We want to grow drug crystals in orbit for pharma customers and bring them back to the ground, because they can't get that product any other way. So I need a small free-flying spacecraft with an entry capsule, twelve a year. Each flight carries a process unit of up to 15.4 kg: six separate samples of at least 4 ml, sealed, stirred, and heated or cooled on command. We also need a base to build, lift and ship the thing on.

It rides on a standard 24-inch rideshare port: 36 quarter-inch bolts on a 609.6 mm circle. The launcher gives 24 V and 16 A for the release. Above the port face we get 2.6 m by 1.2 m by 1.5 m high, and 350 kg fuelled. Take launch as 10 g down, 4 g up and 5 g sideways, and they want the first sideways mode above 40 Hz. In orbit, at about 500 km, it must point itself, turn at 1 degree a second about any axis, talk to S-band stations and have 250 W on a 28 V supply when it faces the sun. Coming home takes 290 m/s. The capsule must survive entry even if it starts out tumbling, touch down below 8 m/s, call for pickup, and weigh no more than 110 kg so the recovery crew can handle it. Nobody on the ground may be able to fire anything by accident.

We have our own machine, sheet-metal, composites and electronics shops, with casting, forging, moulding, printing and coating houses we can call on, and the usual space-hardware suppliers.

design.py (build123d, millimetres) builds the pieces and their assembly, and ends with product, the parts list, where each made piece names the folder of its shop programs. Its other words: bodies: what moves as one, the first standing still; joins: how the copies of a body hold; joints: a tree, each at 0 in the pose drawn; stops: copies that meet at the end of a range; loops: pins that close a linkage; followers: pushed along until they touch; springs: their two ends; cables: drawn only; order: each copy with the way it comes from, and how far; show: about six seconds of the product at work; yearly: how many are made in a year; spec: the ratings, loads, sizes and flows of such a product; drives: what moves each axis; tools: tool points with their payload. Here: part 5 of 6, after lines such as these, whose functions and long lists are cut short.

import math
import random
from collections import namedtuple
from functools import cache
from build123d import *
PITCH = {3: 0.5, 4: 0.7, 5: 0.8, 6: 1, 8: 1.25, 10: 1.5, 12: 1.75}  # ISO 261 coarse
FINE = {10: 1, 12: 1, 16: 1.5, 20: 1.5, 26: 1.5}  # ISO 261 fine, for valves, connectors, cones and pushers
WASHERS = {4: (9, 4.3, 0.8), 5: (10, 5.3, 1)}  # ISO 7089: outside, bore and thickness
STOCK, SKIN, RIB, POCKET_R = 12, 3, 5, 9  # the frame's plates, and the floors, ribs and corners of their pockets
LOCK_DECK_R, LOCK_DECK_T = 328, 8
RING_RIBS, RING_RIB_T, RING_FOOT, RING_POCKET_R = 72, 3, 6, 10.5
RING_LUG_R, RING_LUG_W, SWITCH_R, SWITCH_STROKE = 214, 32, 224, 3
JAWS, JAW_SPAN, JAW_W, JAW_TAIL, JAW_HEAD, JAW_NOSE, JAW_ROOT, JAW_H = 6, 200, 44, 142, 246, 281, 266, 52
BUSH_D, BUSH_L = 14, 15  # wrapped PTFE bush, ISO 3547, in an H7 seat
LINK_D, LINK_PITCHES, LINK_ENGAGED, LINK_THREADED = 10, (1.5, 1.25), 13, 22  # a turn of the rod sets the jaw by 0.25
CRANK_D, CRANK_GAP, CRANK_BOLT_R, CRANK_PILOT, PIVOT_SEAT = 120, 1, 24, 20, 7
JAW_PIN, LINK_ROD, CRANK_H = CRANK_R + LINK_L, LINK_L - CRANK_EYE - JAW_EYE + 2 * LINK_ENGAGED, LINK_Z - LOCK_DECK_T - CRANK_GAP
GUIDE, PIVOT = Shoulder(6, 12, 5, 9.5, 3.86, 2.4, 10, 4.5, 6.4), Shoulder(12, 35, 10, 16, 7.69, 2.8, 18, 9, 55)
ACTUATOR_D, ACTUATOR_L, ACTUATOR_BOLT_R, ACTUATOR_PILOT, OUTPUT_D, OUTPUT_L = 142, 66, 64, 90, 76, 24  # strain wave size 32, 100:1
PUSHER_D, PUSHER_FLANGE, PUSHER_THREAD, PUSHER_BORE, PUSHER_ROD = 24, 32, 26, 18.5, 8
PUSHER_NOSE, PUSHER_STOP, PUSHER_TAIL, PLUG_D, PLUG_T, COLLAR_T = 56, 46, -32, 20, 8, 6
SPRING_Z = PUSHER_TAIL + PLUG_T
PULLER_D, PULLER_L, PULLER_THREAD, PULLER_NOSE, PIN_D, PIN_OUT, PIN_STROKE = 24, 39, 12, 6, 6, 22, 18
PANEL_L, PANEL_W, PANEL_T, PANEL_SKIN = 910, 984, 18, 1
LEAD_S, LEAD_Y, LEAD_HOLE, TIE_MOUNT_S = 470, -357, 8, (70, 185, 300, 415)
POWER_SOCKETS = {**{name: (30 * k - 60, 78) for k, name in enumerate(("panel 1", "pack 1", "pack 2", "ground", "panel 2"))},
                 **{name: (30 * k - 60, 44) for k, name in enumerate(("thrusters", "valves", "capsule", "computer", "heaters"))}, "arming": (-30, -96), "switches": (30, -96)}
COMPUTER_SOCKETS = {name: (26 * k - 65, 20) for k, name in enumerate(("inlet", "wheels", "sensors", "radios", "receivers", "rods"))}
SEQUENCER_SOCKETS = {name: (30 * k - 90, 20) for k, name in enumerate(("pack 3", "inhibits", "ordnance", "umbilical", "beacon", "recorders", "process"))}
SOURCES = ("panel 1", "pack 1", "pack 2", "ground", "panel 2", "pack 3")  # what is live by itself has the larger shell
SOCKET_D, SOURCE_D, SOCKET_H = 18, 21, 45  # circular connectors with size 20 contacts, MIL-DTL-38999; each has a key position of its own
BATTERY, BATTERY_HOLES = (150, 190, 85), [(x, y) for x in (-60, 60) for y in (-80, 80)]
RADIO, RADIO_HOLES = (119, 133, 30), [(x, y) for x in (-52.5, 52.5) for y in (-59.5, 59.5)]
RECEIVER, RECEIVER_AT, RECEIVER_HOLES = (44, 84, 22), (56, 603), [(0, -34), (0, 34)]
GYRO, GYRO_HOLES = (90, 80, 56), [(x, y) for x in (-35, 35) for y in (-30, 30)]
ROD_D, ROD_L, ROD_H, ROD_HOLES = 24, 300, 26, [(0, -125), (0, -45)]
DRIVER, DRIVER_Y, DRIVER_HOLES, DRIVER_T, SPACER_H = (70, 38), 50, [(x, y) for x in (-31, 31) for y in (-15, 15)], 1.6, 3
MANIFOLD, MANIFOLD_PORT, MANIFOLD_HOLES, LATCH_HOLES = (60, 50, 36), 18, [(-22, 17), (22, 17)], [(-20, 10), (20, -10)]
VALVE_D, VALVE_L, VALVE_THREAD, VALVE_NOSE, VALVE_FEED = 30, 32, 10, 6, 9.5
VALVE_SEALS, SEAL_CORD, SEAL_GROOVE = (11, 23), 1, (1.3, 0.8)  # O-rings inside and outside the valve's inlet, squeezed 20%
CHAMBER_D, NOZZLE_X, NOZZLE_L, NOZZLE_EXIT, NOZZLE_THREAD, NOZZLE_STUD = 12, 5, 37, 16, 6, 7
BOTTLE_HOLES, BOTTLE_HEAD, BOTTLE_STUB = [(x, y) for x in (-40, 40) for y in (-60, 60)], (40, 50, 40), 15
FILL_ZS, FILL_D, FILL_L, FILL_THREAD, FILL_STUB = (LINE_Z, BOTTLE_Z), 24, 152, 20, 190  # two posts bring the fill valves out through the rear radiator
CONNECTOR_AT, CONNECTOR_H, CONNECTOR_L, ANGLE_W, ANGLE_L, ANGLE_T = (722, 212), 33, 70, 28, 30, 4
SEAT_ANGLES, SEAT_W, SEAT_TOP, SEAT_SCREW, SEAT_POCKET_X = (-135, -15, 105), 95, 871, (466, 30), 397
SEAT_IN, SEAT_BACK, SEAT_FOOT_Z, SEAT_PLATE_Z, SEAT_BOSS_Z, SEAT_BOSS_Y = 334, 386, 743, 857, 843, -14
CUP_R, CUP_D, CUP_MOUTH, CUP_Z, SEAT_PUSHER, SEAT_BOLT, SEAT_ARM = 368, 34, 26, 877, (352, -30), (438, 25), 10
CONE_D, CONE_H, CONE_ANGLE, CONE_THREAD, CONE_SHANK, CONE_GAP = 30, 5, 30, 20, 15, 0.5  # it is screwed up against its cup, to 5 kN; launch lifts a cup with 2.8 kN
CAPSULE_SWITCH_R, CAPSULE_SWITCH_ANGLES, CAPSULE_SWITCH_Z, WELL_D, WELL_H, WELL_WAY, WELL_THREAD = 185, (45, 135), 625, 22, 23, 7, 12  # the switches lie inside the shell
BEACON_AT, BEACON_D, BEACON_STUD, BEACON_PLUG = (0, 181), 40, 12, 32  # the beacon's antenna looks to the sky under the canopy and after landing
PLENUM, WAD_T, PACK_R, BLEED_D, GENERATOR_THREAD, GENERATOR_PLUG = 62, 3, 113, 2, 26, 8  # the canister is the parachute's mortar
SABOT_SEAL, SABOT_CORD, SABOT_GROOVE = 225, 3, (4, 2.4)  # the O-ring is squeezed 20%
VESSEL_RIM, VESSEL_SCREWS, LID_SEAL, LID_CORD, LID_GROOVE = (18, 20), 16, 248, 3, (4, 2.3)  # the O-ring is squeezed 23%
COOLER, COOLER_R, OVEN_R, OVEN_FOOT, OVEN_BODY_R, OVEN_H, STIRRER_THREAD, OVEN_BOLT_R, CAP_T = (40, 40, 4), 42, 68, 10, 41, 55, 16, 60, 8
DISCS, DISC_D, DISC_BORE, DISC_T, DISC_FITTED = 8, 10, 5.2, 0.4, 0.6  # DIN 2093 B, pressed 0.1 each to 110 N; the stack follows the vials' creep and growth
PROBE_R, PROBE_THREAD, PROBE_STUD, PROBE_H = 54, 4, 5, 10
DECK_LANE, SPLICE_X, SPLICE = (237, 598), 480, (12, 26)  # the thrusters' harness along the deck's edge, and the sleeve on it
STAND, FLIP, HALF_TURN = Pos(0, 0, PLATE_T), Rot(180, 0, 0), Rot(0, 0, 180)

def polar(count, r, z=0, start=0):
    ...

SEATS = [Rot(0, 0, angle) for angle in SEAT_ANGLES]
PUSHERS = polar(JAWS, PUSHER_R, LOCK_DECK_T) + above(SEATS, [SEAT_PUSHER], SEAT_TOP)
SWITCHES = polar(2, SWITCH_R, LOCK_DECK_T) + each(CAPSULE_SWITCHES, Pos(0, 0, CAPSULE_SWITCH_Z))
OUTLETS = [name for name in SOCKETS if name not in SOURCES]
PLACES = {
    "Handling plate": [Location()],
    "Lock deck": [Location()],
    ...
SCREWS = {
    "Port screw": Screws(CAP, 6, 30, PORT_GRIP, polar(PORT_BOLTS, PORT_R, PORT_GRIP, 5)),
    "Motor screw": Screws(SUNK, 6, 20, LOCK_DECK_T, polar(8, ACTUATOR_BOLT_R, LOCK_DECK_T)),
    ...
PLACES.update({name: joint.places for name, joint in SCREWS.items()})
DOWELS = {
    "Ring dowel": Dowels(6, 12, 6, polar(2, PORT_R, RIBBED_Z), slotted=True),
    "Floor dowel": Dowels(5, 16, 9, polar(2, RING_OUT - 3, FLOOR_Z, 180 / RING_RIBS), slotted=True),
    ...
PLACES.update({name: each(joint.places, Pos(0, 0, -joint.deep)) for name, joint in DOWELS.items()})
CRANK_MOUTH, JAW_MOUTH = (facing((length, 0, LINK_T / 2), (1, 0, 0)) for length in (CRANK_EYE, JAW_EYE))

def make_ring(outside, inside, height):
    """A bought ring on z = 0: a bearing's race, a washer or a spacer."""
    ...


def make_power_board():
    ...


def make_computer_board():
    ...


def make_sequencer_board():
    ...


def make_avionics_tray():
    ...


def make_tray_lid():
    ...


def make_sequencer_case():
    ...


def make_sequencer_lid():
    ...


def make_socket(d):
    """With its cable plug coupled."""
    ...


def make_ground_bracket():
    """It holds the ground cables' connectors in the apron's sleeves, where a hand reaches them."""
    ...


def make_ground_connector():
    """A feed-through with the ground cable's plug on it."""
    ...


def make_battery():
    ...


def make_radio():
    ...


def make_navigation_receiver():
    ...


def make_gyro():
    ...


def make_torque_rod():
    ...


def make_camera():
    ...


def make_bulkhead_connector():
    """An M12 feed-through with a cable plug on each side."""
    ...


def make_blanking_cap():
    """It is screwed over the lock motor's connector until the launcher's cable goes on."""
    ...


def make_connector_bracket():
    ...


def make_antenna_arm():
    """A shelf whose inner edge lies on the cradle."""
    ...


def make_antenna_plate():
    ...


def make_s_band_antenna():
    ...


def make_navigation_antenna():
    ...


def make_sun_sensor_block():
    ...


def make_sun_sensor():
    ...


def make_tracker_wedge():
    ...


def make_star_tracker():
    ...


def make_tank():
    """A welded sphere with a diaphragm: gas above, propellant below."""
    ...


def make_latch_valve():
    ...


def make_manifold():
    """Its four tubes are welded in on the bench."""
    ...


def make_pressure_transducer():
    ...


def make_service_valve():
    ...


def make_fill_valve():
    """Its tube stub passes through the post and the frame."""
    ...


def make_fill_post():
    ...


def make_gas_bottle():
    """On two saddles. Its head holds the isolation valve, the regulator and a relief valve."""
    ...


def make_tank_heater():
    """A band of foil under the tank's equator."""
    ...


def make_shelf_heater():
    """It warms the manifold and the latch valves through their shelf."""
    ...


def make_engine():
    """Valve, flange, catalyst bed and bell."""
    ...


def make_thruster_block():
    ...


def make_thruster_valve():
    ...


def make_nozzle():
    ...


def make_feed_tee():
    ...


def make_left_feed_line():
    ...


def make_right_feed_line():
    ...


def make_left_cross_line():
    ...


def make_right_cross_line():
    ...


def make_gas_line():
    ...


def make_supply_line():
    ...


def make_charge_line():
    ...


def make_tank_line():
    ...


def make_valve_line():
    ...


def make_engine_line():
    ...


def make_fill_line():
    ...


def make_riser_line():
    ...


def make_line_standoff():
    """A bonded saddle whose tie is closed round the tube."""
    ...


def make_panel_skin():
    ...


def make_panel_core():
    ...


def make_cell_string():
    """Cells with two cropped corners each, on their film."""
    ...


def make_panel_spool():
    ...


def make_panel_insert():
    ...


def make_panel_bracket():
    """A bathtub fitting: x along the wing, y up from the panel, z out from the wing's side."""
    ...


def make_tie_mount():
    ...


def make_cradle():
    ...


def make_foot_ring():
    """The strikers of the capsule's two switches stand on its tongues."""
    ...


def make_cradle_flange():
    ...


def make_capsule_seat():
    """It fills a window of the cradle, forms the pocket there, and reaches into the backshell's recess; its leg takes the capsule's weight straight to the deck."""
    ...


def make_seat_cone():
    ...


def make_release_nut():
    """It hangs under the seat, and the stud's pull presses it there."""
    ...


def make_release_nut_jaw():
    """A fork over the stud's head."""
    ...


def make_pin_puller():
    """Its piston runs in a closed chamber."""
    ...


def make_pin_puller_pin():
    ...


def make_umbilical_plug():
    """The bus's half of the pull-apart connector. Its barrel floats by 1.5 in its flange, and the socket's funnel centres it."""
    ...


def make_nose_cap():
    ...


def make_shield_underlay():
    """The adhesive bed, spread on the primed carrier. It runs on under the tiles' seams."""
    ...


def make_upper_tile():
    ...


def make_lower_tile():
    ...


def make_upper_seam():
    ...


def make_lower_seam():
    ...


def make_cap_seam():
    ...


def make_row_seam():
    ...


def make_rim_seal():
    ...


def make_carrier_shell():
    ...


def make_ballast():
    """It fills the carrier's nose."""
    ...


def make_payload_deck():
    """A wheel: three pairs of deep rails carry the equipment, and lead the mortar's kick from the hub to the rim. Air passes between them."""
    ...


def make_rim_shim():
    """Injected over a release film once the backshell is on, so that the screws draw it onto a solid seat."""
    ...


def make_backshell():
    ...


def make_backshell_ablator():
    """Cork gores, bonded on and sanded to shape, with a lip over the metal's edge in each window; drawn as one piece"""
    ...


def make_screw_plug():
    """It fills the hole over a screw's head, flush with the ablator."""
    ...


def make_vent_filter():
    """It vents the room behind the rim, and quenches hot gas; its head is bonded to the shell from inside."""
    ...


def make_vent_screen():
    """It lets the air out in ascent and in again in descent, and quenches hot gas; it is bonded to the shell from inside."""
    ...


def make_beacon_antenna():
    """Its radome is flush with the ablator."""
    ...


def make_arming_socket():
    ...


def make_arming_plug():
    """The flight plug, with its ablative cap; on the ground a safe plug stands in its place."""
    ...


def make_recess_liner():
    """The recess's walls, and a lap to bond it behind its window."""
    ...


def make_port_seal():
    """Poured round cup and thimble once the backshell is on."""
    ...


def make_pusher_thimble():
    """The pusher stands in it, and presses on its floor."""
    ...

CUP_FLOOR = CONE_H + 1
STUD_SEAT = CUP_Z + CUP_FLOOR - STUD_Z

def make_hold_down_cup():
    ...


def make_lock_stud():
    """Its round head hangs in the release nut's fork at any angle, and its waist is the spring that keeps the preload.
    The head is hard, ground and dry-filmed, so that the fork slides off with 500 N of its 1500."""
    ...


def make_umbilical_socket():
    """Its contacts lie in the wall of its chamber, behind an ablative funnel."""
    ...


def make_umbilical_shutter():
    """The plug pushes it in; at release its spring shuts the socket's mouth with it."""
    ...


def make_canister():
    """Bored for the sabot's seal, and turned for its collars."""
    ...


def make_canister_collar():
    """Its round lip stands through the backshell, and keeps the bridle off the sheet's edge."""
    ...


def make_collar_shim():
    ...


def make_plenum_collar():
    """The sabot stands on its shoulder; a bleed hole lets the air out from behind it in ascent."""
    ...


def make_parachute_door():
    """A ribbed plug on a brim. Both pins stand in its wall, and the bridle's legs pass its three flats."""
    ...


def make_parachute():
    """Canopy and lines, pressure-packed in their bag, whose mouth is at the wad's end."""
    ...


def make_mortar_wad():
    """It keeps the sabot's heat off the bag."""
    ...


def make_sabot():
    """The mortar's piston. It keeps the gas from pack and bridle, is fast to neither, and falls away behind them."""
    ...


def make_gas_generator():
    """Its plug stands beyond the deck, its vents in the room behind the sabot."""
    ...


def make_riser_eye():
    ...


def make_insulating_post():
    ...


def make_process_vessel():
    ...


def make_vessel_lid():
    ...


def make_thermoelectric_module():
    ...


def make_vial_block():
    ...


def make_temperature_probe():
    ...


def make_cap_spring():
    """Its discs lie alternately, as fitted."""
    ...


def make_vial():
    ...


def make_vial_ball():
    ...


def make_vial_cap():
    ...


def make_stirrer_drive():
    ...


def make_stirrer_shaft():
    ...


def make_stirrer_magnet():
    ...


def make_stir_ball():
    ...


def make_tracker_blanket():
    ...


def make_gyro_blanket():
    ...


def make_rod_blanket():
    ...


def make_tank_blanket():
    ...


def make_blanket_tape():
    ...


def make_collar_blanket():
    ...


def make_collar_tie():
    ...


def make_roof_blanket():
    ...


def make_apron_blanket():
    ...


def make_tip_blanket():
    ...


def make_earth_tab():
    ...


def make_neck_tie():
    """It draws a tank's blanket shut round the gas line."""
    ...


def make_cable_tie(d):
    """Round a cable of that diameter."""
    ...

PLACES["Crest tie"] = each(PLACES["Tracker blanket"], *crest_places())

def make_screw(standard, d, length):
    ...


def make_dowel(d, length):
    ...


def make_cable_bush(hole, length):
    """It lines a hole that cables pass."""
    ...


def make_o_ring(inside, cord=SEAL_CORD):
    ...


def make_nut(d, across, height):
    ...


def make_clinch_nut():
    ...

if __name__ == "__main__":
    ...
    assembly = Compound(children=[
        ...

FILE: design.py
        *[STAND * place * make_ring(6, 3.2, SPACER_H) for place in PLACES["Board spacer"]],  # Board spacer
        *[STAND * place * make_tank() for place in PLACES["Tank"]],  # Tank
        *[STAND * place * make_latch_valve() for place in PLACES["Latch valve"]],  # Latch valve
        *[STAND * place * make_manifold() for place in PLACES["Manifold"]],  # Manifold
        *[STAND * place * make_pressure_transducer() for place in PLACES["Pressure transducer"]],  # Pressure transducer
        *[STAND * place * make_service_valve() for place in PLACES["Service valve"]],  # Service valve
        *[STAND * place * make_fill_valve() for place in PLACES["Fill valve"]],  # Fill valve
        *[STAND * place * make_fill_valve() for place in PLACES["Charge valve"]],  # Charge valve
        *[STAND * place * make_fill_post() for place in PLACES["Fill post"]],  # Fill post
        *[STAND * place * make_gas_bottle() for place in PLACES["Gas bottle"]],  # Gas bottle
        *[STAND * place * make_tank_heater() for place in PLACES["Tank heater"]],  # Tank heater
        *[STAND * place * make_shelf_heater() for place in PLACES["Shelf heater"]],  # Shelf heater
        *[STAND * place * make_engine() for place in PLACES["Engine"]],  # Engine
        *[STAND * place * make_thruster_block() for place in PLACES["Thruster block"]],  # Thruster block
        *[STAND * place * make_thruster_valve() for place in PLACES["Thruster valve"]],  # Thruster valve
        *[STAND * place * make_o_ring(VALVE_SEALS[0]) for place in PLACES["Inner valve seal"]],  # Inner valve seal
        *[STAND * place * make_o_ring(VALVE_SEALS[1]) for place in PLACES["Outer valve seal"]],  # Outer valve seal
        *[STAND * place * make_nozzle() for place in PLACES["Nozzle"]],  # Nozzle
        *[STAND * place * make_feed_tee() for place in PLACES["Feed tee"]],  # Feed tee
        *[STAND * place * make_tank_line() for place in PLACES["Tank line"]],  # Tank line
        *[STAND * place * make_valve_line() for place in PLACES["Valve line"]],  # Valve line
        *[STAND * place * make_engine_line() for place in PLACES["Engine line"]],  # Engine line
        *[STAND * place * make_fill_line() for place in PLACES["Fill line"]],  # Fill line
        *[STAND * place * make_riser_line() for place in PLACES["Riser line"]],  # Riser line
        *[STAND * place * make_gas_line() for place in PLACES["Gas line"]],  # Gas line
        *[STAND * place * make_supply_line() for place in PLACES["Supply line"]],  # Supply line
        *[STAND * place * make_charge_line() for place in PLACES["Charge line"]],  # Charge line
        *[STAND * place * make_left_feed_line() for place in PLACES["Left feed line"]],  # Left feed line
        *[STAND * place * make_right_feed_line() for place in PLACES["Right feed line"]],  # Right feed line
        *[STAND * place * make_left_cross_line() for place in PLACES["Left cross line"]],  # Left cross line
        *[STAND * place * make_right_cross_line() for place in PLACES["Right cross line"]],  # Right cross line
        *[STAND * place * make_line_standoff() for place in PLACES["Line standoff"]],  # Line standoff
        *[STAND * place * make_line_standoff() for place in PLACES["Feed clamp"]],  # Feed clamp
        *[STAND * place * make_connector_bracket() for place in PLACES["Connector bracket"]],  # Connector bracket
        *[STAND * place * make_bulkhead_connector() for place in PLACES["Bulkhead connector"]],  # Bulkhead connector
        *[STAND * place * make_blanking_cap() for place in PLACES["Blanking cap"]],  # Blanking cap
        *[STAND * place * make_avionics_tray() for place in PLACES["Avionics tray"]],  # Avionics tray
        *[STAND * place * make_tray_lid() for place in PLACES["Tray lid"]],  # Tray lid
        *[STAND * place * make_power_board() for place in PLACES["Power board"]],  # Power board
        *[STAND * place * make_computer_board() for place in PLACES["Computer board"]],  # Computer board
        *[STAND * place * make_sequencer_board() for place in PLACES["Sequencer board"]],  # Sequencer board
        *[STAND * place * make_socket(SOCKET_D) for place in PLACES["Board socket"]],  # Board socket
        *[STAND * place * make_socket(SOURCE_D) for place in PLACES["Source socket"]],  # Source socket
        *[STAND * place * make_ground_bracket() for place in PLACES["Ground bracket"]],  # Ground bracket
        *[STAND * place * make_ground_connector() for place in PLACES["Ground connector"]],  # Ground connector
        *[STAND * place * make_battery() for place in PLACES["Battery"]],  # Battery
        *[STAND * place * make_radio() for place in PLACES["Radio"]],  # Radio
        *[STAND * place * make_navigation_receiver() for place in PLACES["Navigation receiver"]],  # Navigation receiver
        *[STAND * place * make_gyro() for place in PLACES["Gyro"]],  # Gyro
        *[STAND * place * make_torque_rod() for place in PLACES["Torque rod"]],  # Torque rod
        *[STAND * place * make_tracker_wedge() for place in PLACES["Tracker wedge"]],  # Tracker wedge
        *[STAND * place * make_star_tracker() for place in PLACES["Star tracker"]],  # Star tracker
        *[STAND * place * make_antenna_arm() for place in PLACES["Antenna arm"]],  # Antenna arm
        *[STAND * place * make_antenna_plate() for place in PLACES["Antenna plate"]],  # Antenna plate
        *[STAND * place * make_s_band_antenna() for place in PLACES["S-band antenna"]],  # S-band antenna
        *[STAND * place * make_navigation_antenna() for place in PLACES["Navigation antenna"]],  # Navigation antenna
        *[STAND * place * make_ring(*WASHERS[5]) for place in PLACES["Antenna washer"]],  # Antenna washer
        *[STAND * place * make_sun_sensor_block() for place in PLACES["Sun sensor block"]],  # Sun sensor block
        *[STAND * place * make_sun_sensor() for place in PLACES["Sun sensor"]],  # Sun sensor
        *[STAND * place * make_panel_skin() for place in PLACES["Panel skin"]],  # Panel skin
        *[STAND * place * make_panel_core() for place in PLACES["Panel core"]],  # Panel core
        *[STAND * place * make_cell_string() for place in PLACES["Cell string"]],  # Cell string
        *[STAND * place * make_panel_spool() for place in PLACES["Panel spool"]],  # Panel spool
        *[STAND * place * make_panel_insert() for place in PLACES["Panel insert"]],  # Panel insert
        *[STAND * place * make_cable_bush(LEAD_HOLE, PANEL_T) for place in PLACES["Panel bush"]],  # Panel bush
        *[STAND * place * make_panel_bracket() for place in PLACES["Panel bracket"]],  # Panel bracket
        *[STAND * place * make_tie_mount() for place in PLACES["Tie mount"]],  # Tie mount
        *[STAND * place * make_cradle() for place in PLACES["Cradle"]],  # Cradle
        *[STAND * place * make_foot_ring() for place in PLACES["Foot ring"]],  # Foot ring
        *[STAND * place * make_clinch_nut() for place in PLACES["Cradle nut"]],  # Cradle nut
        *[STAND * place * make_cradle_flange() for place in PLACES["Cradle flange"]],  # Cradle flange
        *[STAND * place * make_capsule_seat() for place in PLACES["Capsule seat"]],  # Capsule seat
        *[STAND * place * make_seat_cone() for place in PLACES["Seat cone"]],  # Seat cone
        *[STAND * place * make_release_nut() for place in PLACES["Release nut"]],  # Release nut
        *[STAND * place * make_release_nut_jaw() for place in PLACES["Release nut jaw"]],  # Release nut jaw
        *[STAND * place * make_pin_puller() for place in PLACES["Pin puller"]],  # Pin puller
        *[STAND * place * make_pin_puller_pin() for place in PLACES["Pin puller pin"]],  # Pin puller pin
        *[STAND * place * make_umbilical_plug() for place in PLACES["Umbilical plug"]],  # Umbilical plug
        *[STAND * place * make_nose_cap() for place in PLACES["Nose cap"]],  # Nose cap
        *[STAND * place * make_shield_underlay() for place in PLACES["Shield underlay"]],  # Shield underlay
        *[STAND * place * make_upper_tile() for place in PLACES["Upper tile"]],  # Upper tile
        *[STAND * place * make_lower_tile() for place in PLACES["Lower tile"]],  # Lower tile
        *[STAND * place * make_upper_seam() for place in PLACES["Upper seam"]],  # Upper seam
        *[STAND * place * make_lower_seam() for place in PLACES["Lower seam"]],  # Lower seam
        *[STAND * place * make_cap_seam() for place in PLACES["Cap seam"]],  # Cap seam
        *[STAND * place * make_row_seam() for place in PLACES["Row seam"]],  # Row seam
        *[STAND * place * make_rim_seal() for place in PLACES["Rim seal"]],  # Rim seal
        *[STAND * place * make_carrier_shell() for place in PLACES["Carrier shell"]],  # Carrier shell
        *[STAND * place * make_clinch_nut() for place in PLACES["Carrier nut"]],  # Carrier nut
        *[STAND * place * make_ballast() for place in PLACES["Ballast"]],  # Ballast
        *[STAND * place * make_payload_deck() for place in PLACES["Payload deck"]],  # Payload deck
        *[STAND * place * make_backshell() for place in PLACES["Backshell"]],  # Backshell
        *[STAND * place * make_recess_liner() for place in PLACES["Recess liner"]],  # Recess liner
        *[STAND * place * make_backshell_ablator() for place in PLACES["Backshell ablator"]],  # Backshell ablator
        *[STAND * place * make_screw_plug() for place in PLACES["Screw plug"]],  # Screw plug
        *[STAND * place * make_vent_filter() for place in PLACES["Vent filter"]],  # Vent filter
        *[STAND * place * make_vent_screen() for place in PLACES["Vent screen"]],  # Vent screen
        *[STAND * place * make_rim_shim() for place in PLACES["Rim shim"]],  # Rim shim
        *[STAND * place * make_beacon_antenna() for place in PLACES["Beacon antenna"]],  # Beacon antenna
        *[STAND * place * make_nut(BEACON_STUD, 18, 6) for place in PLACES["Beacon nut"]],  # Beacon nut
        *[STAND * place * make_arming_socket() for place in PLACES["Arming socket"]],  # Arming socket
        *[STAND * place * make_arming_plug() for place in PLACES["Arming plug"]],  # Arming plug
        *[STAND * place * make_port_seal() for place in PLACES["Port seal"]],  # Port seal

        *[STAND * place * make_pusher_thimble() for place in PLACES["Pusher thimble"]],  # Pusher thimble
        *[STAND * place * make_hold_down_cup() for place in PLACES["Hold-down cup"]],  # Hold-down cup
        *[STAND * place * make_lock_stud() for place in PLACES["Lock stud"]],  # Lock stud
        *[STAND * place * make_camera() for place in PLACES["Camera"]],  # Camera
        *[STAND * place * make_umbilical_socket() for place in PLACES["Umbilical socket"]],  # Umbilical socket
        *[STAND * place * make_umbilical_shutter() for place in PLACES["Umbilical shutter"]],  # Umbilical shutter
        *[STAND * place * make_nut(20, 30, 10) for place in PLACES["Umbilical nut"]],  # Umbilical nut
        *[STAND * place * make_canister() for place in PLACES["Canister"]],  # Canister
        *[STAND * place * make_canister_collar() for place in PLACES["Canister collar"]],  # Canister collar
        *[STAND * place * make_collar_shim() for place in PLACES["Collar shim"]],  # Collar shim
        *[STAND * place * make_plenum_collar() for place in PLACES["Plenum collar"]],  # Plenum collar
        *[STAND * place * make_parachute_door() for place in PLACES["Parachute door"]],  # Parachute door
        *[STAND * place * make_parachute() for place in PLACES["Parachute"]],  # Parachute
        *[STAND * place * make_mortar_wad() for place in PLACES["Mortar wad"]],  # Mortar wad
        *[STAND * place * make_sabot() for place in PLACES["Sabot"]],  # Sabot
        *[STAND * place * make_o_ring(SABOT_SEAL, SABOT_CORD) for place in PLACES["Sabot seal"]],  # Sabot seal
        *[STAND * place * make_gas_generator() for place in PLACES["Gas generator"]],  # Gas generator
        *[STAND * place * make_riser_eye() for place in PLACES["Riser eye"]],  # Riser eye
        *[STAND * place * make_sequencer_case() for place in PLACES["Sequencer case"]],  # Sequencer case
        *[STAND * place * make_sequencer_lid() for place in PLACES["Sequencer lid"]],  # Sequencer lid
        *[STAND * place * make_insulating_post() for place in PLACES["Insulating post"]],  # Insulating post
        *[STAND * place * make_process_vessel() for place in PLACES["Process vessel"]],  # Process vessel
        *[STAND * place * make_vessel_lid() for place in PLACES["Vessel lid"]],  # Vessel lid
        *[STAND * place * make_o_ring(LID_SEAL, LID_CORD) for place in PLACES["Lid seal"]],  # Lid seal
        *[STAND * place * make_thermoelectric_module() for place in PLACES["Thermoelectric module"]],  # Thermoelectric module
        *[STAND * place * make_vial_block() for place in PLACES["Vial block"]],  # Vial block
        *[STAND * place * make_vial() for place in PLACES["Vial"]],  # Vial
        *[STAND * place * make_stir_ball() for place in PLACES["Stir ball"]],  # Stir ball
        *[STAND * place * make_vial_ball() for place in PLACES["Vial ball"]],  # Vial ball
        *[STAND * place * make_vial_cap() for place in PLACES["Vial cap"]],  # Vial cap
        *[STAND * place * make_cap_spring() for place in PLACES["Cap spring"]],  # Cap spring
        *[STAND * place * make_temperature_probe() for place in PLACES["Temperature probe"]],  # Temperature probe
        *[STAND * place * make_stirrer_drive() for place in PLACES["Stirrer drive"]],  # Stirrer drive
        *[STAND * place * make_stirrer_shaft() for place in PLACES["Stirrer shaft"]],  # Stirrer shaft
        *[STAND * place * make_stirrer_magnet() for place in PLACES["Stirrer magnet"]],  # Stirrer magnet
        *[STAND * place * make_tank_blanket() for place in PLACES["Tank blanket"]],  # Tank blanket
        *[STAND * place * make_tracker_blanket() for place in PLACES["Tracker blanket"]],  # Tracker blanket
        *[STAND * place * make_gyro_blanket() for place in PLACES["Gyro blanket"]],  # Gyro blanket
        *[STAND * place * make_rod_blanket() for place in PLACES["Rod blanket"]],  # Rod blanket
        *[STAND * place * make_collar_blanket() for place in PLACES["Collar blanket"]],  # Collar blanket
        *[STAND * place * make_collar_tie() for place in PLACES["Collar tie"]],  # Collar tie
        *[STAND * place * make_roof_blanket() for place in PLACES["Roof blanket"]],  # Roof blanket
        *[STAND * place * make_apron_blanket() for place in PLACES["Apron blanket"]],  # Apron blanket
        *[STAND * place * make_tip_blanket() for place in PLACES["Tip blanket"]],  # Tip blanket
        *[STAND * place * make_earth_tab() for place in PLACES["Earth tab"]],  # Earth tab
        *[STAND * place * make_neck_tie() for place in PLACES["Neck tie"]],  # Neck tie
        *[STAND * place * make_blanket_tape() for place in PLACES["Blanket tape"]],  # Blanket tape
        *[STAND * place * make_tie_mount() for place in PLACES["Crest tie"]],  # Crest tie
        *[STAND * place * make_cable_tie(5) for place in PLACES["Harness tie"]],  # Harness tie
        *[STAND * place * make_cable_tie(18) for place in PLACES["Flag tie"]],  # Flag tie
        *[STAND * place * make_ring(SPLICE[0], 5, SPLICE[1]) for place in PLACES["Harness sleeve"]],  # Harness sleeve
        *[STAND * place * make_screw(*SCREWS["Port screw"][:3]) for place in PLACES["Port screw"]],  # Port screw
        *[STAND * place * make_screw(*SCREWS["Motor screw"][:3]) for place in PLACES["Motor screw"]],  # Motor screw
        *[STAND * place * make_screw(*SCREWS["Crank screw"][:3]) for place in PLACES["Crank screw"]],  # Crank screw
        *[STAND * place * make_screw(*SCREWS["Ring screw"][:3]) for place in PLACES["Ring screw"]],  # Ring screw
        *[STAND * place * make_screw(*SCREWS["Floor screw"][:3]) for place in PLACES["Floor screw"]],  # Floor screw
        *[STAND * place * make_screw(*SCREWS["Foot screw"][:3]) for place in PLACES["Foot screw"]],  # Foot screw
        *[STAND * place * make_screw(*SCREWS["Bulkhead screw"][:3]) for place in PLACES["Bulkhead screw"]],  # Bulkhead screw
        *[STAND * place * make_screw(*SCREWS["Outrigger screw"][:3]) for place in PLACES["Outrigger screw"]],  # Outrigger screw
        *[STAND * place * make_screw(*SCREWS["Shelf screw"][:3]) for place in PLACES["Shelf screw"]],  # Shelf screw
        *[STAND * place * make_screw(*SCREWS["Wing screw"][:3]) for place in PLACES["Wing screw"]],  # Wing screw
        *[STAND * place * make_screw(*SCREWS["Deck screw"][:3]) for place in PLACES["Deck screw"]],  # Deck screw
        *[STAND * place * make_screw(*SCREWS["Deck centre screw"][:3]) for place in PLACES["Deck centre screw"]],  # Deck centre screw
        *[STAND * place * make_screw(*SCREWS["Deck end screw"][:3]) for place in PLACES["Deck end screw"]],  # Deck end screw
        *[STAND * place * make_screw(*SCREWS["Tip rib screw"][:3]) for place in PLACES["Tip rib screw"]],  # Tip rib screw
        *[STAND * place * make_screw(*SCREWS["Radiator screw"][:3]) for place in PLACES["Radiator screw"]],  # Radiator screw
        *[STAND * place * make_screw(*SCREWS["Earth screw"][:3]) for place in PLACES["Earth screw"]],  # Earth screw
        *[STAND * place * make_screw(*SCREWS["Tab screw"][:3]) for place in PLACES["Tab screw"]],  # Tab screw
        *[STAND * place * make_screw(*SCREWS["Tray screw"][:3]) for place in PLACES["Tray screw"]],  # Tray screw
        *[STAND * place * make_screw(*SCREWS["Radio screw"][:3]) for place in PLACES["Radio screw"]],  # Radio screw
        *[STAND * place * make_screw(*SCREWS["Battery screw"][:3]) for place in PLACES["Battery screw"]],  # Battery screw
        *[STAND * place * make_screw(*SCREWS["Arm screw"][:3]) for place in PLACES["Arm screw"]],  # Arm screw
        *[STAND * place * make_screw(*SCREWS["Board screw"][:3]) for place in PLACES["Board screw"]],  # Board screw
        *[STAND * place * make_screw(*SCREWS["Ground screw"][:3]) for place in PLACES["Ground screw"]],  # Ground screw
        *[STAND * place * make_screw(*SCREWS["Lid screw"][:3]) for place in PLACES["Lid screw"]],  # Lid screw
        *[STAND * place * make_screw(*SCREWS["Gyro screw"][:3]) for place in PLACES["Gyro screw"]],  # Gyro screw
        *[STAND * place * make_screw(*SCREWS["Rod screw"][:3]) for place in PLACES["Rod screw"]],  # Rod screw
        *[STAND * place * make_screw(*SCREWS["Wedge screw"][:3]) for place in PLACES["Wedge screw"]],  # Wedge screw
        *[STAND * place * make_screw(*SCREWS["Tracker screw"][:3]) for place in PLACES["Tracker screw"]],  # Tracker screw
        *[STAND * place * make_screw(*SCREWS["Mast screw"][:3]) for place in PLACES["Mast screw"]],  # Mast screw
        *[STAND * place * make_screw(*SCREWS["Patch screw"][:3]) for place in PLACES["Patch screw"]],  # Patch screw
        *[STAND * place * make_screw(*SCREWS["Antenna screw"][:3]) for place in PLACES["Antenna screw"]],  # Antenna screw
        *[STAND * place * make_screw(*SCREWS["Sun block screw"][:3]) for place in PLACES["Sun block screw"]],  # Sun block screw
        *[STAND * place * make_screw(*SCREWS["Wheel screw"][:3]) for place in PLACES["Wheel screw"]],  # Wheel screw
        *[STAND * place * make_screw(*SCREWS["Driver screw"][:3]) for place in PLACES["Driver screw"]],  # Driver screw
        *[STAND * place * make_screw(*SCREWS["Shaft screw"][:3]) for place in PLACES["Shaft screw"]],  # Shaft screw
        *[STAND * place * make_screw(*SCREWS["Flywheel screw"][:3]) for place in PLACES["Flywheel screw"]],  # Flywheel screw
        *[STAND * place * make_screw(*SCREWS["Tank screw"][:3]) for place in PLACES["Tank screw"]],  # Tank screw
        *[STAND * place * make_screw(*SCREWS["Valve screw"][:3]) for place in PLACES["Valve screw"]],  # Valve screw
        *[STAND * place * make_screw(*SCREWS["Engine screw"][:3]) for place in PLACES["Engine screw"]],  # Engine screw
        *[STAND * place * make_screw(*SCREWS["Bottle screw"][:3]) for place in PLACES["Bottle screw"]],  # Bottle screw
        *[STAND * place * make_screw(*SCREWS["Block screw"][:3]) for place in PLACES["Block screw"]],  # Block screw
        *[STAND * place * make_screw(*SCREWS["Angle screw"][:3]) for place in PLACES["Angle screw"]],  # Angle screw
        *[STAND * place * make_screw(*SCREWS["Bracket screw"][:3]) for place in PLACES["Bracket screw"]],  # Bracket screw
        *[STAND * place * make_screw(*SCREWS["Panel screw"][:3]) for place in PLACES["Panel screw"]],  # Panel screw
        *[STAND * place * make_screw(*SCREWS["Cradle screw"][:3]) for place in PLACES["Cradle screw"]],  # Cradle screw
        *[STAND * place * make_screw(*SCREWS["Leg screw"][:3]) for place in PLACES["Leg screw"]],  # Leg screw
        *[STAND * place * make_screw(*SCREWS["Nut screw"][:3]) for place in PLACES["Nut screw"]],  # Nut screw
        *[STAND * place * make_screw(*SCREWS["Umbilical screw"][:3]) for place in PLACES["Umbilical screw"]],  # Umbilical screw
        *[STAND * place * make_screw(*SCREWS["Flange screw"][:3]) for place in PLACES["Flange screw"]],  # Flange screw
        *[STAND * place * make_screw(*SCREWS["Seat screw"][:3]) for place in PLACES["Seat screw"]],  # Seat screw
        *[STAND * place * make_screw(*SCREWS["Seat bolt"][:3]) for place in PLACES["Seat bolt"]],  # Seat bolt
        *[STAND * place * make_screw(*SCREWS["Ballast screw"][:3]) for place in PLACES["Ballast screw"]],  # Ballast screw
        *[STAND * place * make_screw(*SCREWS["Rim screw"][:3]) for place in PLACES["Rim screw"]],  # Rim screw
        *[STAND * place * make_screw(*SCREWS["Cup screw"][:3]) for place in PLACES["Cup screw"]],  # Cup screw
        *[STAND * place * make_screw(*SCREWS["Thimble screw"][:3]) for place in PLACES["Thimble screw"]],  # Thimble screw
        *[STAND * place * make_screw(*SCREWS["Shell screw"][:3]) for place in PLACES["Shell screw"]],  # Shell screw
        *[STAND * place * make_screw(*SCREWS["Canister screw"][:3]) for place in PLACES["Canister screw"]],  # Canister screw
        *[STAND * place * make_screw(*SCREWS["Backshell screw"][:3]) for place in PLACES["Backshell screw"]],  # Backshell screw
        *[STAND * place * make_screw(*SCREWS["Eye screw"][:3]) for place in PLACES["Eye screw"]],  # Eye screw
        *[STAND * place * make_screw(*SCREWS["Equipment screw"][:3]) for place in PLACES["Equipment screw"]],  # Equipment screw
        *[STAND * place * make_screw(*SCREWS["Rail screw"][:3]) for place in PLACES["Rail screw"]],  # Rail screw
        *[STAND * place * make_screw(*SCREWS["Post screw"][:3]) for place in PLACES["Post screw"]],  # Post screw
        *[STAND * place * make_screw(*SCREWS["Cap screw"][:3]) for place in PLACES["Cap screw"]],  # Cap screw
        *[STAND * place * make_screw(*SCREWS["Vessel screw"][:3]) for place in PLACES["Vessel screw"]],  # Vessel screw
        *[STAND * place * make_dowel(*DOWELS["Ring dowel"][:2]) for place in PLACES["Ring dowel"]],  # Ring dowel
        *[STAND * place * make_dowel(*DOWELS["Floor dowel"][:2]) for place in PLACES["Floor dowel"]],  # Floor dowel
        *[STAND * place * make_dowel(*DOWELS["Frame dowel"][:2]) for place in PLACES["Frame dowel"]],  # Frame dowel
        *[STAND * place * make_dowel(*DOWELS["Deck dowel"][:2]) for place in PLACES["Deck dowel"]],  # Deck dowel
        *[STAND * place * make_dowel(*DOWELS["Cradle dowel"][:2]) for place in PLACES["Cradle dowel"]],  # Cradle dowel
        *[STAND * place * make_dowel(*DOWELS["Seat dowel"][:2]) for place in PLACES["Seat dowel"]],  # Seat dowel
        *[STAND * place * make_dowel(*DOWELS["Wedge dowel"][:2]) for place in PLACES["Wedge dowel"]],  # Wedge dowel
        *[STAND * place * make_dowel(*DOWELS["Switch striker"][:2]) for place in PLACES["Switch striker"]],  # Switch striker
    ])


# The product


def copies(name, *numbers):
    return [f"{name}-{k}" for k in numbers or range(1, len(PLACES[name]) + 1)]


def every(*names):
    return [copy for name in names for copy in copies(name)]


def share(name, k, parts):
    """The k-th of so many equal shares of name's copies, counted from 1."""
    size = len(PLACES[name]) // parts
    return copies(name, *range((k - 1) * size + 1, k * size + 1))


def sockets(*boards):
    return [f"Source socket-{SOURCES.index(name) + 1}" if name in SOURCES else f"Board socket-{OUTLETS.index(name) + 1}" for names in boards for name in names]


def place_of(copy):
    name, _, k = copy.rpartition("-")
    return STAND * PLACES[name][int(k) - 1]


def listed(vector):
    return [round(value, 4) + 0.0 for value in vector]


def point(copy, *at):
    return listed((place_of(copy) * Pos(*at or (0, 0, 0))).position)


def way(copy, *along):
    place = place_of(copy)
    return listed((place * Pos(*along or (0, 0, 1))).position - place.position)


def thread(male, d, start, end, at=Location(), pitch=None):
    ends = [listed((at * Pos(0, 0, z)).position) for z in (start, end)]
    return {"male": male, "d": d, "pitch": pitch or FINE.get(d) or PITCH[d], "from": ends[0], "to": ends[1]}


def inserts(holes):
    return [thread(False, 4, 0, 10, Pos(*hole)) for hole in holes]


def made(material, finish, *names, **more):
    return {name: {"folder": name.lower().replace(" ", "_").replace("-", "_"), "material": material, "finish": finish, **more} for name in names}


def bought(what, material, finish, grams, **more):
    return {"bought": what, "material": material, "finish": finish, "grams": grams, **more}


def shoulder_screw(size):
    name = f"shoulder screw {size.d} x {size.length}, M{size.thread}, ISO 7379, 12.9"
    return bought(name, "steel", "blackened steel", size.grams, threads=[thread(True, size.thread, -size.neck_length, -size.thread_length, pitch=PITCH[size.thread])])


ALLOY, SHEET, STAINLESS, TITANIUM = "aluminium 6061-T6", "aluminium 5052-H32", "stainless steel 304", "titanium grade 2"
STRONG, TEMPERED = "aluminium 7075-T6", "alloy steel 42CrMo4"
ABLATOR, LAMINATE = "bakelite", "phenolic laminate"  # filled phenolics; on the capsule they lie only in the lee of the shield
# Tiles and nose cap are C-PICA, which the maker makes itself: carbon felt impregnated with phenolic resin, 0.27 g/cm3. No other fibre may fly.
C_PICA = "ceramic fibre board"
WHITE, SILVER, BARE, BLACK = "white paint", "#d6d8dc paint", "aluminium", "black anodised aluminium"
LINES = ("Tank line", "Valve line", "Engine line", "Fill line", "Riser line", "Gas line", "Supply line", "Charge line",
         "Left feed line", "Right feed line", "Left cross line", "Right cross line")
BLANKETS = ("Tank blanket", "Tracker blanket", "Gyro blanket", "Rod blanket", "Collar blanket", "Roof blanket", "Apron blanket", "Tip blanket")
SEAMS = ("Upper seam", "Lower seam", "Cap seam", "Row seam")
RTV = "RTV-560 two-part silicone adhesive and potting resin, 1420 kg/m3, for 260 C, with its primer"
LOCK_MOTOR, WHEEL_MOTOR = "strain wave actuator, size 32, 100:1, 24 V 6 A, 96 N m, 16 A and 260 N m at peak, 4 rpm, with brake and end switches", "frameless torque motor 50 x 8, 24 V, 0.055 N m/A, 1.5 A, with Hall sensors"
RELEASE_NUT = "release nut actuator, holds 20 kN and lets go under 10 kN, its jaw drawn on rollers with 1500 N, 28 V 2 A, resettable"
PULLER, STIRRER = "pin puller actuator 28 V 2 A, 450 N, 18 mm stroke, resettable", "stirrer gear motor 24 V 1 W, 300 rpm"
UMBILICAL = "pull-apart connector socket with an ablative funnel and a sprung ablative shutter, keyed, 12 poles, 5 A"
SWITCH = "plunger limit switch M8 x 1, 28 V 2 A, 3 mm stroke"

PIECES = {
    **made(ALLOY, "#a39a72 anodised aluminium", "Handling plate"),
    **made(ALLOY, "#b9bab6 anodised aluminium", "Lower ring", "Upper ring"),
    **made(STRONG, "#4b4e4c anodised aluminium", "Clamp jaw"),
    **made(STRONG, BARE, "Lock crank", "Crank cover"),
    **made(ALLOY, BARE, "Floor", "Foot ring", "Bulkhead", "Outrigger", "Valve shelf", "Tip rib", "Wheel base", "Connector bracket", "Ground bracket",
           "Avionics tray", "Sequencer case", "Tracker wedge", "Antenna arm", "Antenna plate", "Sun sensor block", "Panel spool", "Panel insert", "Panel bracket",
           "Canister", "Canister collar", "Plenum collar", "Sabot", "Vial block", "Vial cap"),
    **made(ALLOY, BLACK, "Process vessel", "Vessel lid"),  # they take up the modules' heat, and radiate it
    **made(ALLOY, WHITE, "Wing", "Deck", "Front radiator", "Rear radiator", "Cradle flange"),
    **made(SHEET, WHITE, "Cradle"),
    **made(LAMINATE, "#6b4423 plastic", "Switch well", threads=[thread(False, 8, WELL_H, WELL_H - WELL_THREAD, pitch=1)]),
    **made(ALLOY, BARE, "Ribbed ring", threads=[thread(False, 8, 0, RING_FOOT, at, 1) for at in polar(2, SWITCH_R)]),
    **made(SHEET, BARE, "Backshell", "Collar shim", "Carrier shell", "Wheel cover", "Tray lid", "Sequencer lid"),
    **made(STAINLESS, "stainless steel", "Pusher plunger", "Wheel shaft", "Wheel spacer", "Flywheel", "Ballast"),
    **made("spring steel", "steel", "Pusher spring"),
    **made(TITANIUM, "titanium", "Manifold", "Thruster block", "Pusher thimble", *LINES),
    **made(C_PICA, SILVER, "Upper tile", "Lower tile", "Nose cap"),
    **made(LAMINATE, "#33240e plastic", "Panel skin"),
    **made(LAMINATE, "#6b4423 plastic", "Parachute door", "Insulating post"),
    **made("felt", "#b8b2a4 plastic", "Mortar wad"),
    **made("silicone", "#8a8684 rubber", "Rim seal"),
    **made(ABLATOR, "#b9b9b6 paint", "Recess liner"),
    **made("PTFE", "white plastic", "Vial"),
    **made("fabric", "#e0921a gold", *BLANKETS),  # many layers of film, bought metallised, and sewn; drawn as one cloth
    **made("aluminium 1050-H14", "aluminium", "Earth tab"),
    **made("FR4", "green plastic", "Power board", "Computer board", "Sequencer board", "Wheel driver board"),
    **made(ALLOY, "#c9c7a8 anodised aluminium", "Lock deck", threads=[thread(False, PUSHER_THREAD, 0, -LOCK_DECK_T, at) for at in PUSHERS[:JAWS]]),
    **made(ALLOY, BARE, "Payload deck", threads=[thread(False, GENERATOR_THREAD, 0, STOCK)]),
    **made(ALLOY, BARE, "Side frame", threads=[thread(False, FILL_THREAD, 0, STOCK, Pos(-MANIFOLD_PORT, z)) for z in FILL_ZS]),
    **made(ALLOY, BARE, "Fill post", threads=[thread(True, FILL_THREAD, -3, 1 - STOCK), thread(False, 12, FILL_L, FILL_L - 12)]),
    **made(STAINLESS, "stainless steel", "Crank eye", threads=[thread(False, LINK_D, 0, -LINK_ENGAGED - 4, CRANK_MOUTH, LINK_PITCHES[0])]),
    **made(TEMPERED, "nickel", "Jaw eye", threads=[thread(False, LINK_D, 0, -LINK_ENGAGED - 4, JAW_MOUTH, LINK_PITCHES[1])]),
    **made(TEMPERED, "blackened steel", "Lock link", threads=[thread(True, LINK_D, 0, LINK_THREADED, pitch=LINK_PITCHES[0]),
                                                               thread(True, LINK_D, LINK_ROD, LINK_ROD - LINK_THREADED, pitch=LINK_PITCHES[1])]),
    **made(ALLOY, "#6f6c62 anodised aluminium", "Pusher housing", threads=[thread(True, PUSHER_THREAD, -3, -13), thread(False, PLUG_D, PUSHER_TAIL, SPRING_Z + 3)]),
    **made(STAINLESS, "stainless steel", "Pusher plug", threads=[thread(True, PLUG_D, 0, PLUG_T - 1)]),
    **made(ALLOY, WHITE, "Capsule seat", threads=[thread(False, CONE_THREAD, 0, -CONE_SHANK - 1.5, Pos(CUP_R, 0, SEAT_TOP)), thread(False, PUSHER_THREAD, SEAT_TOP, SEAT_PLATE_Z, Pos(*SEAT_PUSHER))]),
    **made(STAINLESS, "#55585a paint", "Seat cone", threads=[thread(True, CONE_THREAD, -3, 1 - CONE_SHANK)]),
    **made(TITANIUM, "titanium", "Hold-down cup", threads=[thread(False, 8, CUP_FLOOR, CUP_FLOOR + 14)]),
    **made("stainless steel 420", "#55585a paint", "Lock stud", threads=[thread(True, 8, 2.5, 11, Pos(0, 0, STUD_SEAT))]),
    **{name: {"bought": f"{joint.standard} M{joint.d}x{joint.length}", "finish": "stainless steel"} for name, joint in SCREWS.items()},
    **{name: {"bought": f"ISO2338 {joint.d}x{joint.length}"} for name, joint in DOWELS.items()},
    "Guide screw": shoulder_screw(GUIDE),
    "Crank pivot": shoulder_screw(PIVOT),
    "Jaw pivot": shoulder_screw(PIVOT),
    "Pivot bush": bought(f"wrapped composite bush {PIVOT.d} x {BUSH_D} x {BUSH_L}", "mild steel strip with sintered bronze and PTFE lining", "tin-plated steel", 4.6),
    "Link nut": {"bought": "ISO4035 M10x1.25"},
    "Switch nut": {"bought": "ISO4035 M8x1"},
    "Inner valve seal": {"bought": f"ORING {VALVE_SEALS[0]}x{SEAL_CORD}", "material": "rubber EPDM"},
    "Outer valve seal": {"bought": f"ORING {VALVE_SEALS[1]}x{SEAL_CORD}", "material": "rubber EPDM"},
    "Sabot seal": {"bought": f"ORING {SABOT_SEAL}x{SABOT_CORD}", "material": "silicone"},
    "Lid seal": {"bought": f"ORING {LID_SEAL}x{LID_CORD}", "material": "rubber FKM"},
    "Cap spring": bought(f"stack of {DISCS} disc springs DIN 2093 B, 10 x 5.2 x 0.4, 209 N", "spring steel", "blackened steel", 1.4, flexible=True),
    "Wave spring": bought("wave spring washer 25.5 x 21 x 0.3 for a 26 bearing, free height 2.6, 40 N at 1.2", "spring steel", "steel", 0.4, flexible=True),
    "Bearing clip": bought("bore circlip DIN 472 26 x 1.2, groove 27.2 x 1.3", "spring steel", "blackened steel", 1.6, flexible=True),
    "Earth nut": {"bought": "ISO4032 M4"},
    "Umbilical nut": {"bought": "ISO4035 M20x1.5"},
    "Beacon nut": {"bought": f"ISO4035 M{BEACON_STUD}x1"},
    "Cradle nut": {"bought": "CLINCH M6"},
    "Carrier nut": {"bought": "CLINCH M6"},
    "Radiator washer": {"bought": "ISO7089 M4", "finish": "stainless steel"},
    "Tray washer": {"bought": "ISO7089 M4", "finish": "stainless steel"},
    "Antenna washer": {"bought": "ISO7089 M5", "finish": "stainless steel"},
    "Wheel washer": {"bought": "ISO7089 M6"},
    "Wheel bearing outer ring": {"bought": "BEARING 6000"},
    "Wheel bearing inner ring": {"bought": "BEARING 6000"},
    "Board spacer": bought("spacer sleeve 3.2 x 6 x 3", "nylon", "white plastic", 0.1),
    "Grommet": bought("cable grommet 4 x 8, for a 1.5 wall", "silicone", "black rubber", 0.3),
    "Harness bush": bought("flanged cable bush 22 x 12", "nylon", "#c9b48a plastic", 1.2),
    "Floor bush": bought("flanged cable bush 12 x 12", "nylon", "#c9b48a plastic", 0.6),
    "Frame bush": bought("flanged cable bush 12 x 12", "nylon", "#c9b48a plastic", 0.6),
    "Panel bush": bought("flanged cable bush 8 x 18", "nylon", "black plastic", 0.5),
    "Blanket tie": bought("blue cable tie 4.8 wide, trimmed", "nylon", "#1f78d1 plastic", 0.8),
    "Neck tie": bought("blue cable tie 4.8 wide, trimmed", "nylon", "#1f78d1 plastic", 0.9),
    "Harness tie": bought("blue cable tie 4.8 wide, trimmed", "nylon", "#1f78d1 plastic", 0.5),
    "Flag tie": bought("orange cable tie 4.8 x 200", "nylon", "#e8561a plastic", 1.4),
    "Crest tie": bought("bonded cable tie mount, 16 across, with its tie", "nylon", "#1f78d1 plastic", 0.9),
    "Harness sleeve": bought("self-closing wrap-around shield sleeve of plated fabric, 12 x 26", "fabric", "nickel", 2),
    "Blanket tape": bought("polyimide tape 24 wide, cut to strips", "polyimide", "#e3c01c gold", 18),
    "Tie mount": bought("bonded cable tie mount, 16 across", "nylon", "#c9b48a plastic", 0.9),
    "Collar tie": bought("bonded cable tie mount, 16 across, with its tie", "nylon", "#1f78d1 plastic", 0.9),
    "Line standoff": bought("bonded tube standoff with cable tie, 1/4 inch", "nylon", "#1f78d1 plastic", 3),
    "Feed clamp": bought("bonded tube standoff with cable tie, 1/4 inch", "nylon", "#c9b48a plastic", 3),
    "Lock motor": bought(LOCK_MOTOR, "steel", "steel", 3900, threads=[thread(False, 6, 0, -15, at) for at in polar(8, ACTUATOR_BOLT_R)]),
    "Lock motor shaft": bought(LOCK_MOTOR, "steel", "steel", 1100, threads=[thread(False, 8, 0, -18, at) for at in polar(JAWS, CRANK_BOLT_R, LOCK_DECK_T + CRANK_GAP)]),
    "Wheel stator": bought(WHEEL_MOTOR, "steel", "copper", 85),
    "Wheel rotor": bought(WHEEL_MOTOR, "steel", "steel", 32),
    "Pin puller": bought(PULLER, "stainless steel", "stainless steel", 85, threads=[thread(True, PULLER_THREAD, 0, -PULLER_NOSE)]),
    "Pin puller pin": bought(PULLER, "stainless steel", "stainless steel", 12),
    "Release nut": bought(RELEASE_NUT, "stainless steel", "stainless steel", 190),
    "Release nut jaw": bought(RELEASE_NUT, "stainless steel", "stainless steel", 16),
    "Backshell ablator": bought("cork-phenolic ablator sheet 10 mm, 480 kg/m3, cut to gores, with white paint", "cork-phenolic", WHITE, 4600),
    "Shield underlay": bought(RTV, "silicone", "#4a1f16 plastic", 600),
    **{name: bought(RTV, "silicone", "#4a1f16 plastic", grams) for name, grams in zip(SEAMS, (15, 17, 60, 156))},  # injected behind tape, and trimmed flush
    "Screw plug": bought("cork-phenolic plug 8, sanded flush, with white paint", "cork-phenolic", WHITE, 0.2),
    "Port seal": bought("ablative potting resin, flexible epoxy filled with cork", "epoxy resin", "#8a8684 rubber", 3),
    "Vent filter": bought("sintered vent plug 4 x 8 with a head 9", "stainless steel", "blackened steel", 0.5),
    "Vent screen": bought("sintered wire mesh filter disc 52 x 2 with a rim, 40% open", "stainless steel", "blackened steel", 16),
    "Rim shim": bought("liquid shim, a filled epoxy potting resin", "epoxy resin", "#8a8684 plastic", 25),
    "Beacon antenna": bought("S-band button antenna 40 x 10 with a quartz radome for 600 C, SMA in an M12 stud", "ceramic", "white plastic", 45, threads=[thread(True, BEACON_STUD, 0, 12)]),
    "Arming socket": bought("safe and arm socket, 8 poles, 5 A", "aluminium", "nickel", 14, threads=[thread(False, 8, 0, -12, pitch=1)]),
    "Arming plug": bought("safe and arm plug, 8 poles, 5 A, with ablative cap", "aluminium", WHITE, 6, threads=[thread(True, 8, 0, -10, pitch=1)]),
    "Stirrer drive": bought(STIRRER, "steel", "steel", 80, threads=[thread(True, STIRRER_THREAD, 0, -CAP_T)]),
    "Stirrer shaft": bought(STIRRER, "steel", "steel", 9),
    "Stirrer magnet": bought("ring magnet 13 x 4 x 12, samarium-cobalt, magnetised across", "steel", "nickel", 12),
    "Stir ball": bought("magnetic stirring ball 6, PTFE-coated", "PTFE", "white plastic", 0.5, rattles=True),
    "Separation switch": bought(SWITCH, "stainless steel", "stainless steel", 22, threads=[thread(True, 8, 8, 85, pitch=1)]),
    "Switch plunger": bought(SWITCH, "stainless steel", "stainless steel", 2),
    "Tank": bought("diaphragm propellant tank, 22 litres, 24 bar", TITANIUM, "titanium", 3300),
    "Latch valve": bought("latching isolation valve with filter, 1/4 inch, 28 V 20 W", TITANIUM, "titanium", 450, threads=inserts(LATCH_HOLES)),
    "Pressure transducer": bought("pressure transducer 35 bar, 28 V", TITANIUM, "titanium", 55, threads=[thread(True, 12, 0, -8)]),
    "Service valve": bought("gas service valve with cap, 1/4 inch", TITANIUM, "titanium", 35, threads=[thread(True, 12, 0, -8)]),
    "Fill valve": bought("fill and drain valve with cap and tube stub, 1/4 inch", TITANIUM, "titanium", 52, threads=[thread(True, 12, 0, -8)]),

    "Charge valve": bought("gas fill valve 300 bar with cap and tube stub, 1/4 inch", TITANIUM, "titanium", 52, threads=[thread(True, 12, 0, -8)]),
    "Gas bottle": bought("wrapped nitrogen bottle, 3.6 litres, 300 bar, with saddles, isolation valve 28 V 10 W, regulator to 10 bar and relief valve", TITANIUM, "black plastic", 2900,
                         threads=inserts(BOTTLE_HOLES)),
    "Tank heater": bought("foil heater 28 V 15 W with thermistor, thermostat and thermal fuse", "polyimide", "#b5651d plastic", 25),
    "Shelf heater": bought("foil heater 28 V 5 W with thermostat and thermal fuse", "polyimide", "#b5651d plastic", 3),
    "Engine": bought("ADN thruster 100 N with thermal stand-off, valve 28 V 30 W, catalyst heater 28 V 50 W and temperature sensor", "iridium-lined rhenium and titanium", "titanium", 650),
    "Thruster valve": bought("cold-gas solenoid valve, two seats in series, 28 V 9 W", "stainless steel", "#d8d8dc paint", 110, threads=[thread(True, VALVE_THREAD, 0, -VALVE_NOSE)]),
    "Nozzle": bought("cold-gas thruster nozzle 3 N, M6", TITANIUM, "titanium", 12, threads=[thread(True, NOZZLE_THREAD, -2, -NOZZLE_STUD)]),
    "Feed tee": bought("butt-weld tee, 1/4 inch", TITANIUM, "titanium", 5),
    "Bulkhead connector": bought("sealed feed-through connector on an M12 thread, with its O-ring, 12 poles, 5 A, with plugs", "brass", "nickel", 40, threads=[thread(True, 12, 0, -10)]),
    "Blanking cap": bought("red blanking cap for a feed-through connector, M12 x 1", "nylon", "#c0281e plastic", 4, threads=[thread(False, 12, ANGLE_T + 1, 10)]),
    "Board socket": bought("circular board socket, shell 18, 12 poles, 5 A 500 V, keyed, with plug", "aluminium", "nickel", 22),
    "Source socket": bought("circular board socket, shell 21, 12 poles, 5 A 500 V, keyed, with plug", "aluminium", "nickel", 28),
    "Ground connector": bought("feed-through connector on an M12 thread, 12 poles, 5 A, keyed, with plugs", "aluminium", "black plastic", 35, threads=[thread(True, 12, 0, -6)]),
    "Umbilical plug": bought("pull-apart connector plug on a floating mount, 12 poles, 5 A", "aluminium", "nickel", 48),
    "Umbilical socket": bought(UMBILICAL, "phenolic", "#6b4423 plastic", 25, threads=[thread(True, 20, 0, 22)]),
    "Umbilical shutter": bought(UMBILICAL, "phenolic", "#6b4423 plastic", 3),
    "Battery": bought("lithium-ion battery pack 28.8 V 20 Ah, with protection, thermistor and heater", "aluminium", BLACK, 4000, threads=inserts(BATTERY_HOLES)),
    "Radio": bought("S-band transceiver 28 V 12 W", "aluminium", "#c9b46a anodised aluminium", 700, threads=inserts(RADIO_HOLES)),
    "Navigation receiver": bought("GNSS receiver 28 V 2 W", "aluminium", BLACK, 130, threads=inserts(RECEIVER_HOLES)),
    "Gyro": bought("inertial measurement unit with magnetometer, 28 V 5 W", "aluminium", BLACK, 750, threads=inserts(GYRO_HOLES)),
    "Torque rod": bought("magnetic torque rod 15 A m2, 28 V 3 W", "steel", "#d9731a plastic", 850, threads=inserts(ROD_HOLES)),
    "Star tracker": bought("star tracker camera with baffle, 28 V 2 W", "aluminium", "#e4e4e6 paint", 300, inside="black paint"),
    "Sun sensor": bought("sun sensor, four quadrants", "aluminium", "#c9b46a anodised aluminium", 50, threads=[thread(True, 6, 0, -7)]),
    "S-band antenna": bought("S-band patch antenna, SMA", "plastic", "#45403d plastic", 120),
    "Navigation antenna": bought("GNSS patch antenna, SMA", "plastic", "#4a4a4d plastic", 240),
    "Camera": bought("camera module 28 V 1 W", "aluminium", BLACK, 40),
    "Panel core": bought("aluminium honeycomb core 16 mm, 50 kg/m3, cut to size, edges taped", "aluminium", "gold", 715),
    "Cell string": bought("solar cell string, 20 triple-junction cells 40 x 80, 46 V 0.5 A", "glass", "#141a3c plastic", 85),
    "Parachute": bought("reefed parachute 7 m with its riser and a three-leg bridle of aramid webbing 12 x 1.5, packed", "nylon", "#e8662a plastic", 6000),
    "Gas generator": bought("gas generator for a parachute mortar, 3.5 bar in 2.6 litres, initiator 28 V 2 A", "stainless steel", "stainless steel", 220,
                            threads=[thread(True, GENERATOR_THREAD, 0, -STOCK)]),
    "Riser eye": bought("forged eye strap, 6 wire, for two M5 at 36, A4, working load 5 kN", "stainless steel", "stainless steel", 13),
    "Thermoelectric module": bought("thermoelectric module 40 x 40, 29 V 2 A, pumping 36 W, for 150 C", "ceramic", "white plastic", 22),
    "Temperature probe": bought("screw-in thermistor probe M4, 10 kohm", "stainless steel", "stainless steel", 2, threads=[thread(True, PROBE_THREAD, 0, -PROBE_STUD)]),
    "Vial ball": bought("PTFE ball 14", "PTFE", "white plastic", 3.1),
}

JAW_NUMBERS, WHEEL_NAMES = range(1, JAWS + 1), ("roll wheel", "pitch wheel", "yaw wheel")
PUSHER_ON = ["port"] * JAWS + ["bus"] * len(SEATS)
NUT_NAMES, PIN_NAMES = ["capsule nut 1", "capsule nut 2", "capsule nut 3"], ["door pin 1", "door pin 2"]
SWITCH_ON = ["bus"] * 2 + ["capsule"] * 2
LIFT, RELEASE, DRAW, THROW = 320, 360, 360, 315
LINK_PARTS = ("Lock link", "Link nut", "Crank eye", "Jaw eye")


def pusher(k):
    return [f"Pusher {part}-{k}" for part in ("housing", "spring", "plug")]


def rotor(k):
    return [copy for name in ("Wheel shaft", "Wheel bearing inner ring", "Wheel spacer", "Wheel washer", "Shaft screw", "Wheel rotor", "Flywheel", "Flywheel screw") for copy in share(name, k, 3)]


MOVING = {
    "crank": every("Lock motor shaft", "Lock crank", "Crank screw", "Crank cover", "Crank pivot"),
    **{f"link {k}": [f"{name}-{k}" for name in LINK_PARTS] + copies("Pivot bush", k, JAWS + k) for k in JAW_NUMBERS},
    **{f"jaw {k}": copies("Clamp jaw", k) + copies("Jaw pivot", k) for k in JAW_NUMBERS},
    **{f"plunger {k}": copies("Pusher plunger", k) for k, _ in enumerate(PUSHERS, 1)},
    **{name: rotor(k) for k, name in enumerate(WHEEL_NAMES, 1)},
    **{name: copies("Pin puller pin", k) for k, name in enumerate(PIN_NAMES, 1)},
    **{name: copies("Release nut jaw", k) for k, name in enumerate(NUT_NAMES, 1)},
    "parachute": every("Parachute door", "Parachute"),
    "sabot": every("Sabot", "Sabot seal", "Mortar wad"),
    "shutter": every("Umbilical shutter"),
    "stirrer": every("Stirrer shaft", "Stirrer magnet"),
    **{f"switch {k}": copies("Switch plunger", k) for k, _ in enumerate(SWITCHES, 1)},
}
PORT = every("Handling plate", "Lock deck", "Lower ring", "Lock motor", "Motor screw", "Port screw", "Guide screw") + [copy for k in JAW_NUMBERS for copy in pusher(k)]
PORT += ["Connector bracket-5", "Angle screw-9", "Angle screw-10", "Bulkhead connector-5", "Blanking cap-1"]
CAPSULE = every("Nose cap", "Shield underlay", "Upper tile", "Lower tile", *SEAMS, "Rim seal", "Carrier shell", "Carrier nut", "Ballast", "Ballast screw", "Payload deck", "Rim screw", "Backshell", "Backshell screw",
                "Recess liner", "Hold-down cup", "Cup screw", "Lock stud", "Camera", "Umbilical socket", "Umbilical nut", "Canister", "Canister collar", "Canister screw", "Riser eye",
                "Sequencer case", "Sequencer lid", "Equipment screw", "Insulating post", "Post screw", "Process vessel", "Vessel lid", "Vessel screw", "Thermoelectric module",
                "Vial block", "Vial", "Stir ball", "Vial ball", "Vial cap", "Cap spring", "Cap screw", "Temperature probe", "Stirrer drive", "Gas generator",
                "Backshell ablator", "Shell screw", "Screw plug", "Vent filter", "Arming socket", "Arming plug", "Port seal", "Pusher thimble", "Thimble screw", "Plenum collar", "Lid seal", "Pin puller",
                "Rail screw", "Eye screw", "Collar shim", "Rim shim", "Vent screen", "Switch well", "Beacon antenna", "Beacon nut")
CAPSULE += copies("Separation switch", 3, 4) + copies("Switch nut", 3, 4) + ["Battery-3", "Radio-3", "Gyro-2", "Sequencer board-1", "Bulkhead connector-6", "Harness bush-5"]
CAPSULE += sockets(SEQUENCER_SOCKETS) + copies("Board screw")[-6:] + copies("Lid screw")[-6:]
OTHERS = {*PORT, *CAPSULE, *(copy for body in MOVING.values() for copy in body)}
BUS = [copy for copy in every(*PLACES) if copy not in OTHERS]


def pairs(kind, ones, others):
    """Joins one to one, or an equal share of ones to each of the others."""
    return [[one, others[k * len(others) // len(ones)], kind] for k, one in enumerate(ones)]


JOINS = [
    *pairs("press", every("Cradle nut"), every("Cradle")), *pairs("press", every("Carrier nut"), every("Carrier shell")),
    *pairs("press", every("Wheel bearing outer ring")[1::2], every("Wheel base")), *pairs("press", every("Wheel bearing inner ring"), every("Wheel shaft")),
    *pairs("press", every("Pivot bush"), every("Crank eye", "Jaw eye")), *pairs("snap", every("Bearing clip"), every("Wheel base")),
    *pairs("glue", every("Wheel stator"), every("Wheel base")), *pairs("glue", every("Wheel rotor"), every("Wheel shaft")),
    *pairs("glue", every("Shaft screw"), every("Wheel shaft")), *pairs("glue", every("Seat cone"), every("Capsule seat")),  # thread-locking compound
    *pairs("glue", every("Cap screw"), every("Process vessel")),  # thread-locking compound
    ["Bulkhead connector-5", "Connector bracket-5", "glue"],  # thread-locking compound, so that it stays when its cap is unscrewed
    *pairs("snap", every("Grommet"), every("Wheel cover")), ["Stirrer magnet-1", "Stirrer shaft-1", "glue"],
    *pairs("solder", sockets(POWER_SOCKETS), every("Power board")), *pairs("solder", sockets(COMPUTER_SOCKETS), every("Computer board")),
    *pairs("solder", sockets(SEQUENCER_SOCKETS), every("Sequencer board")),
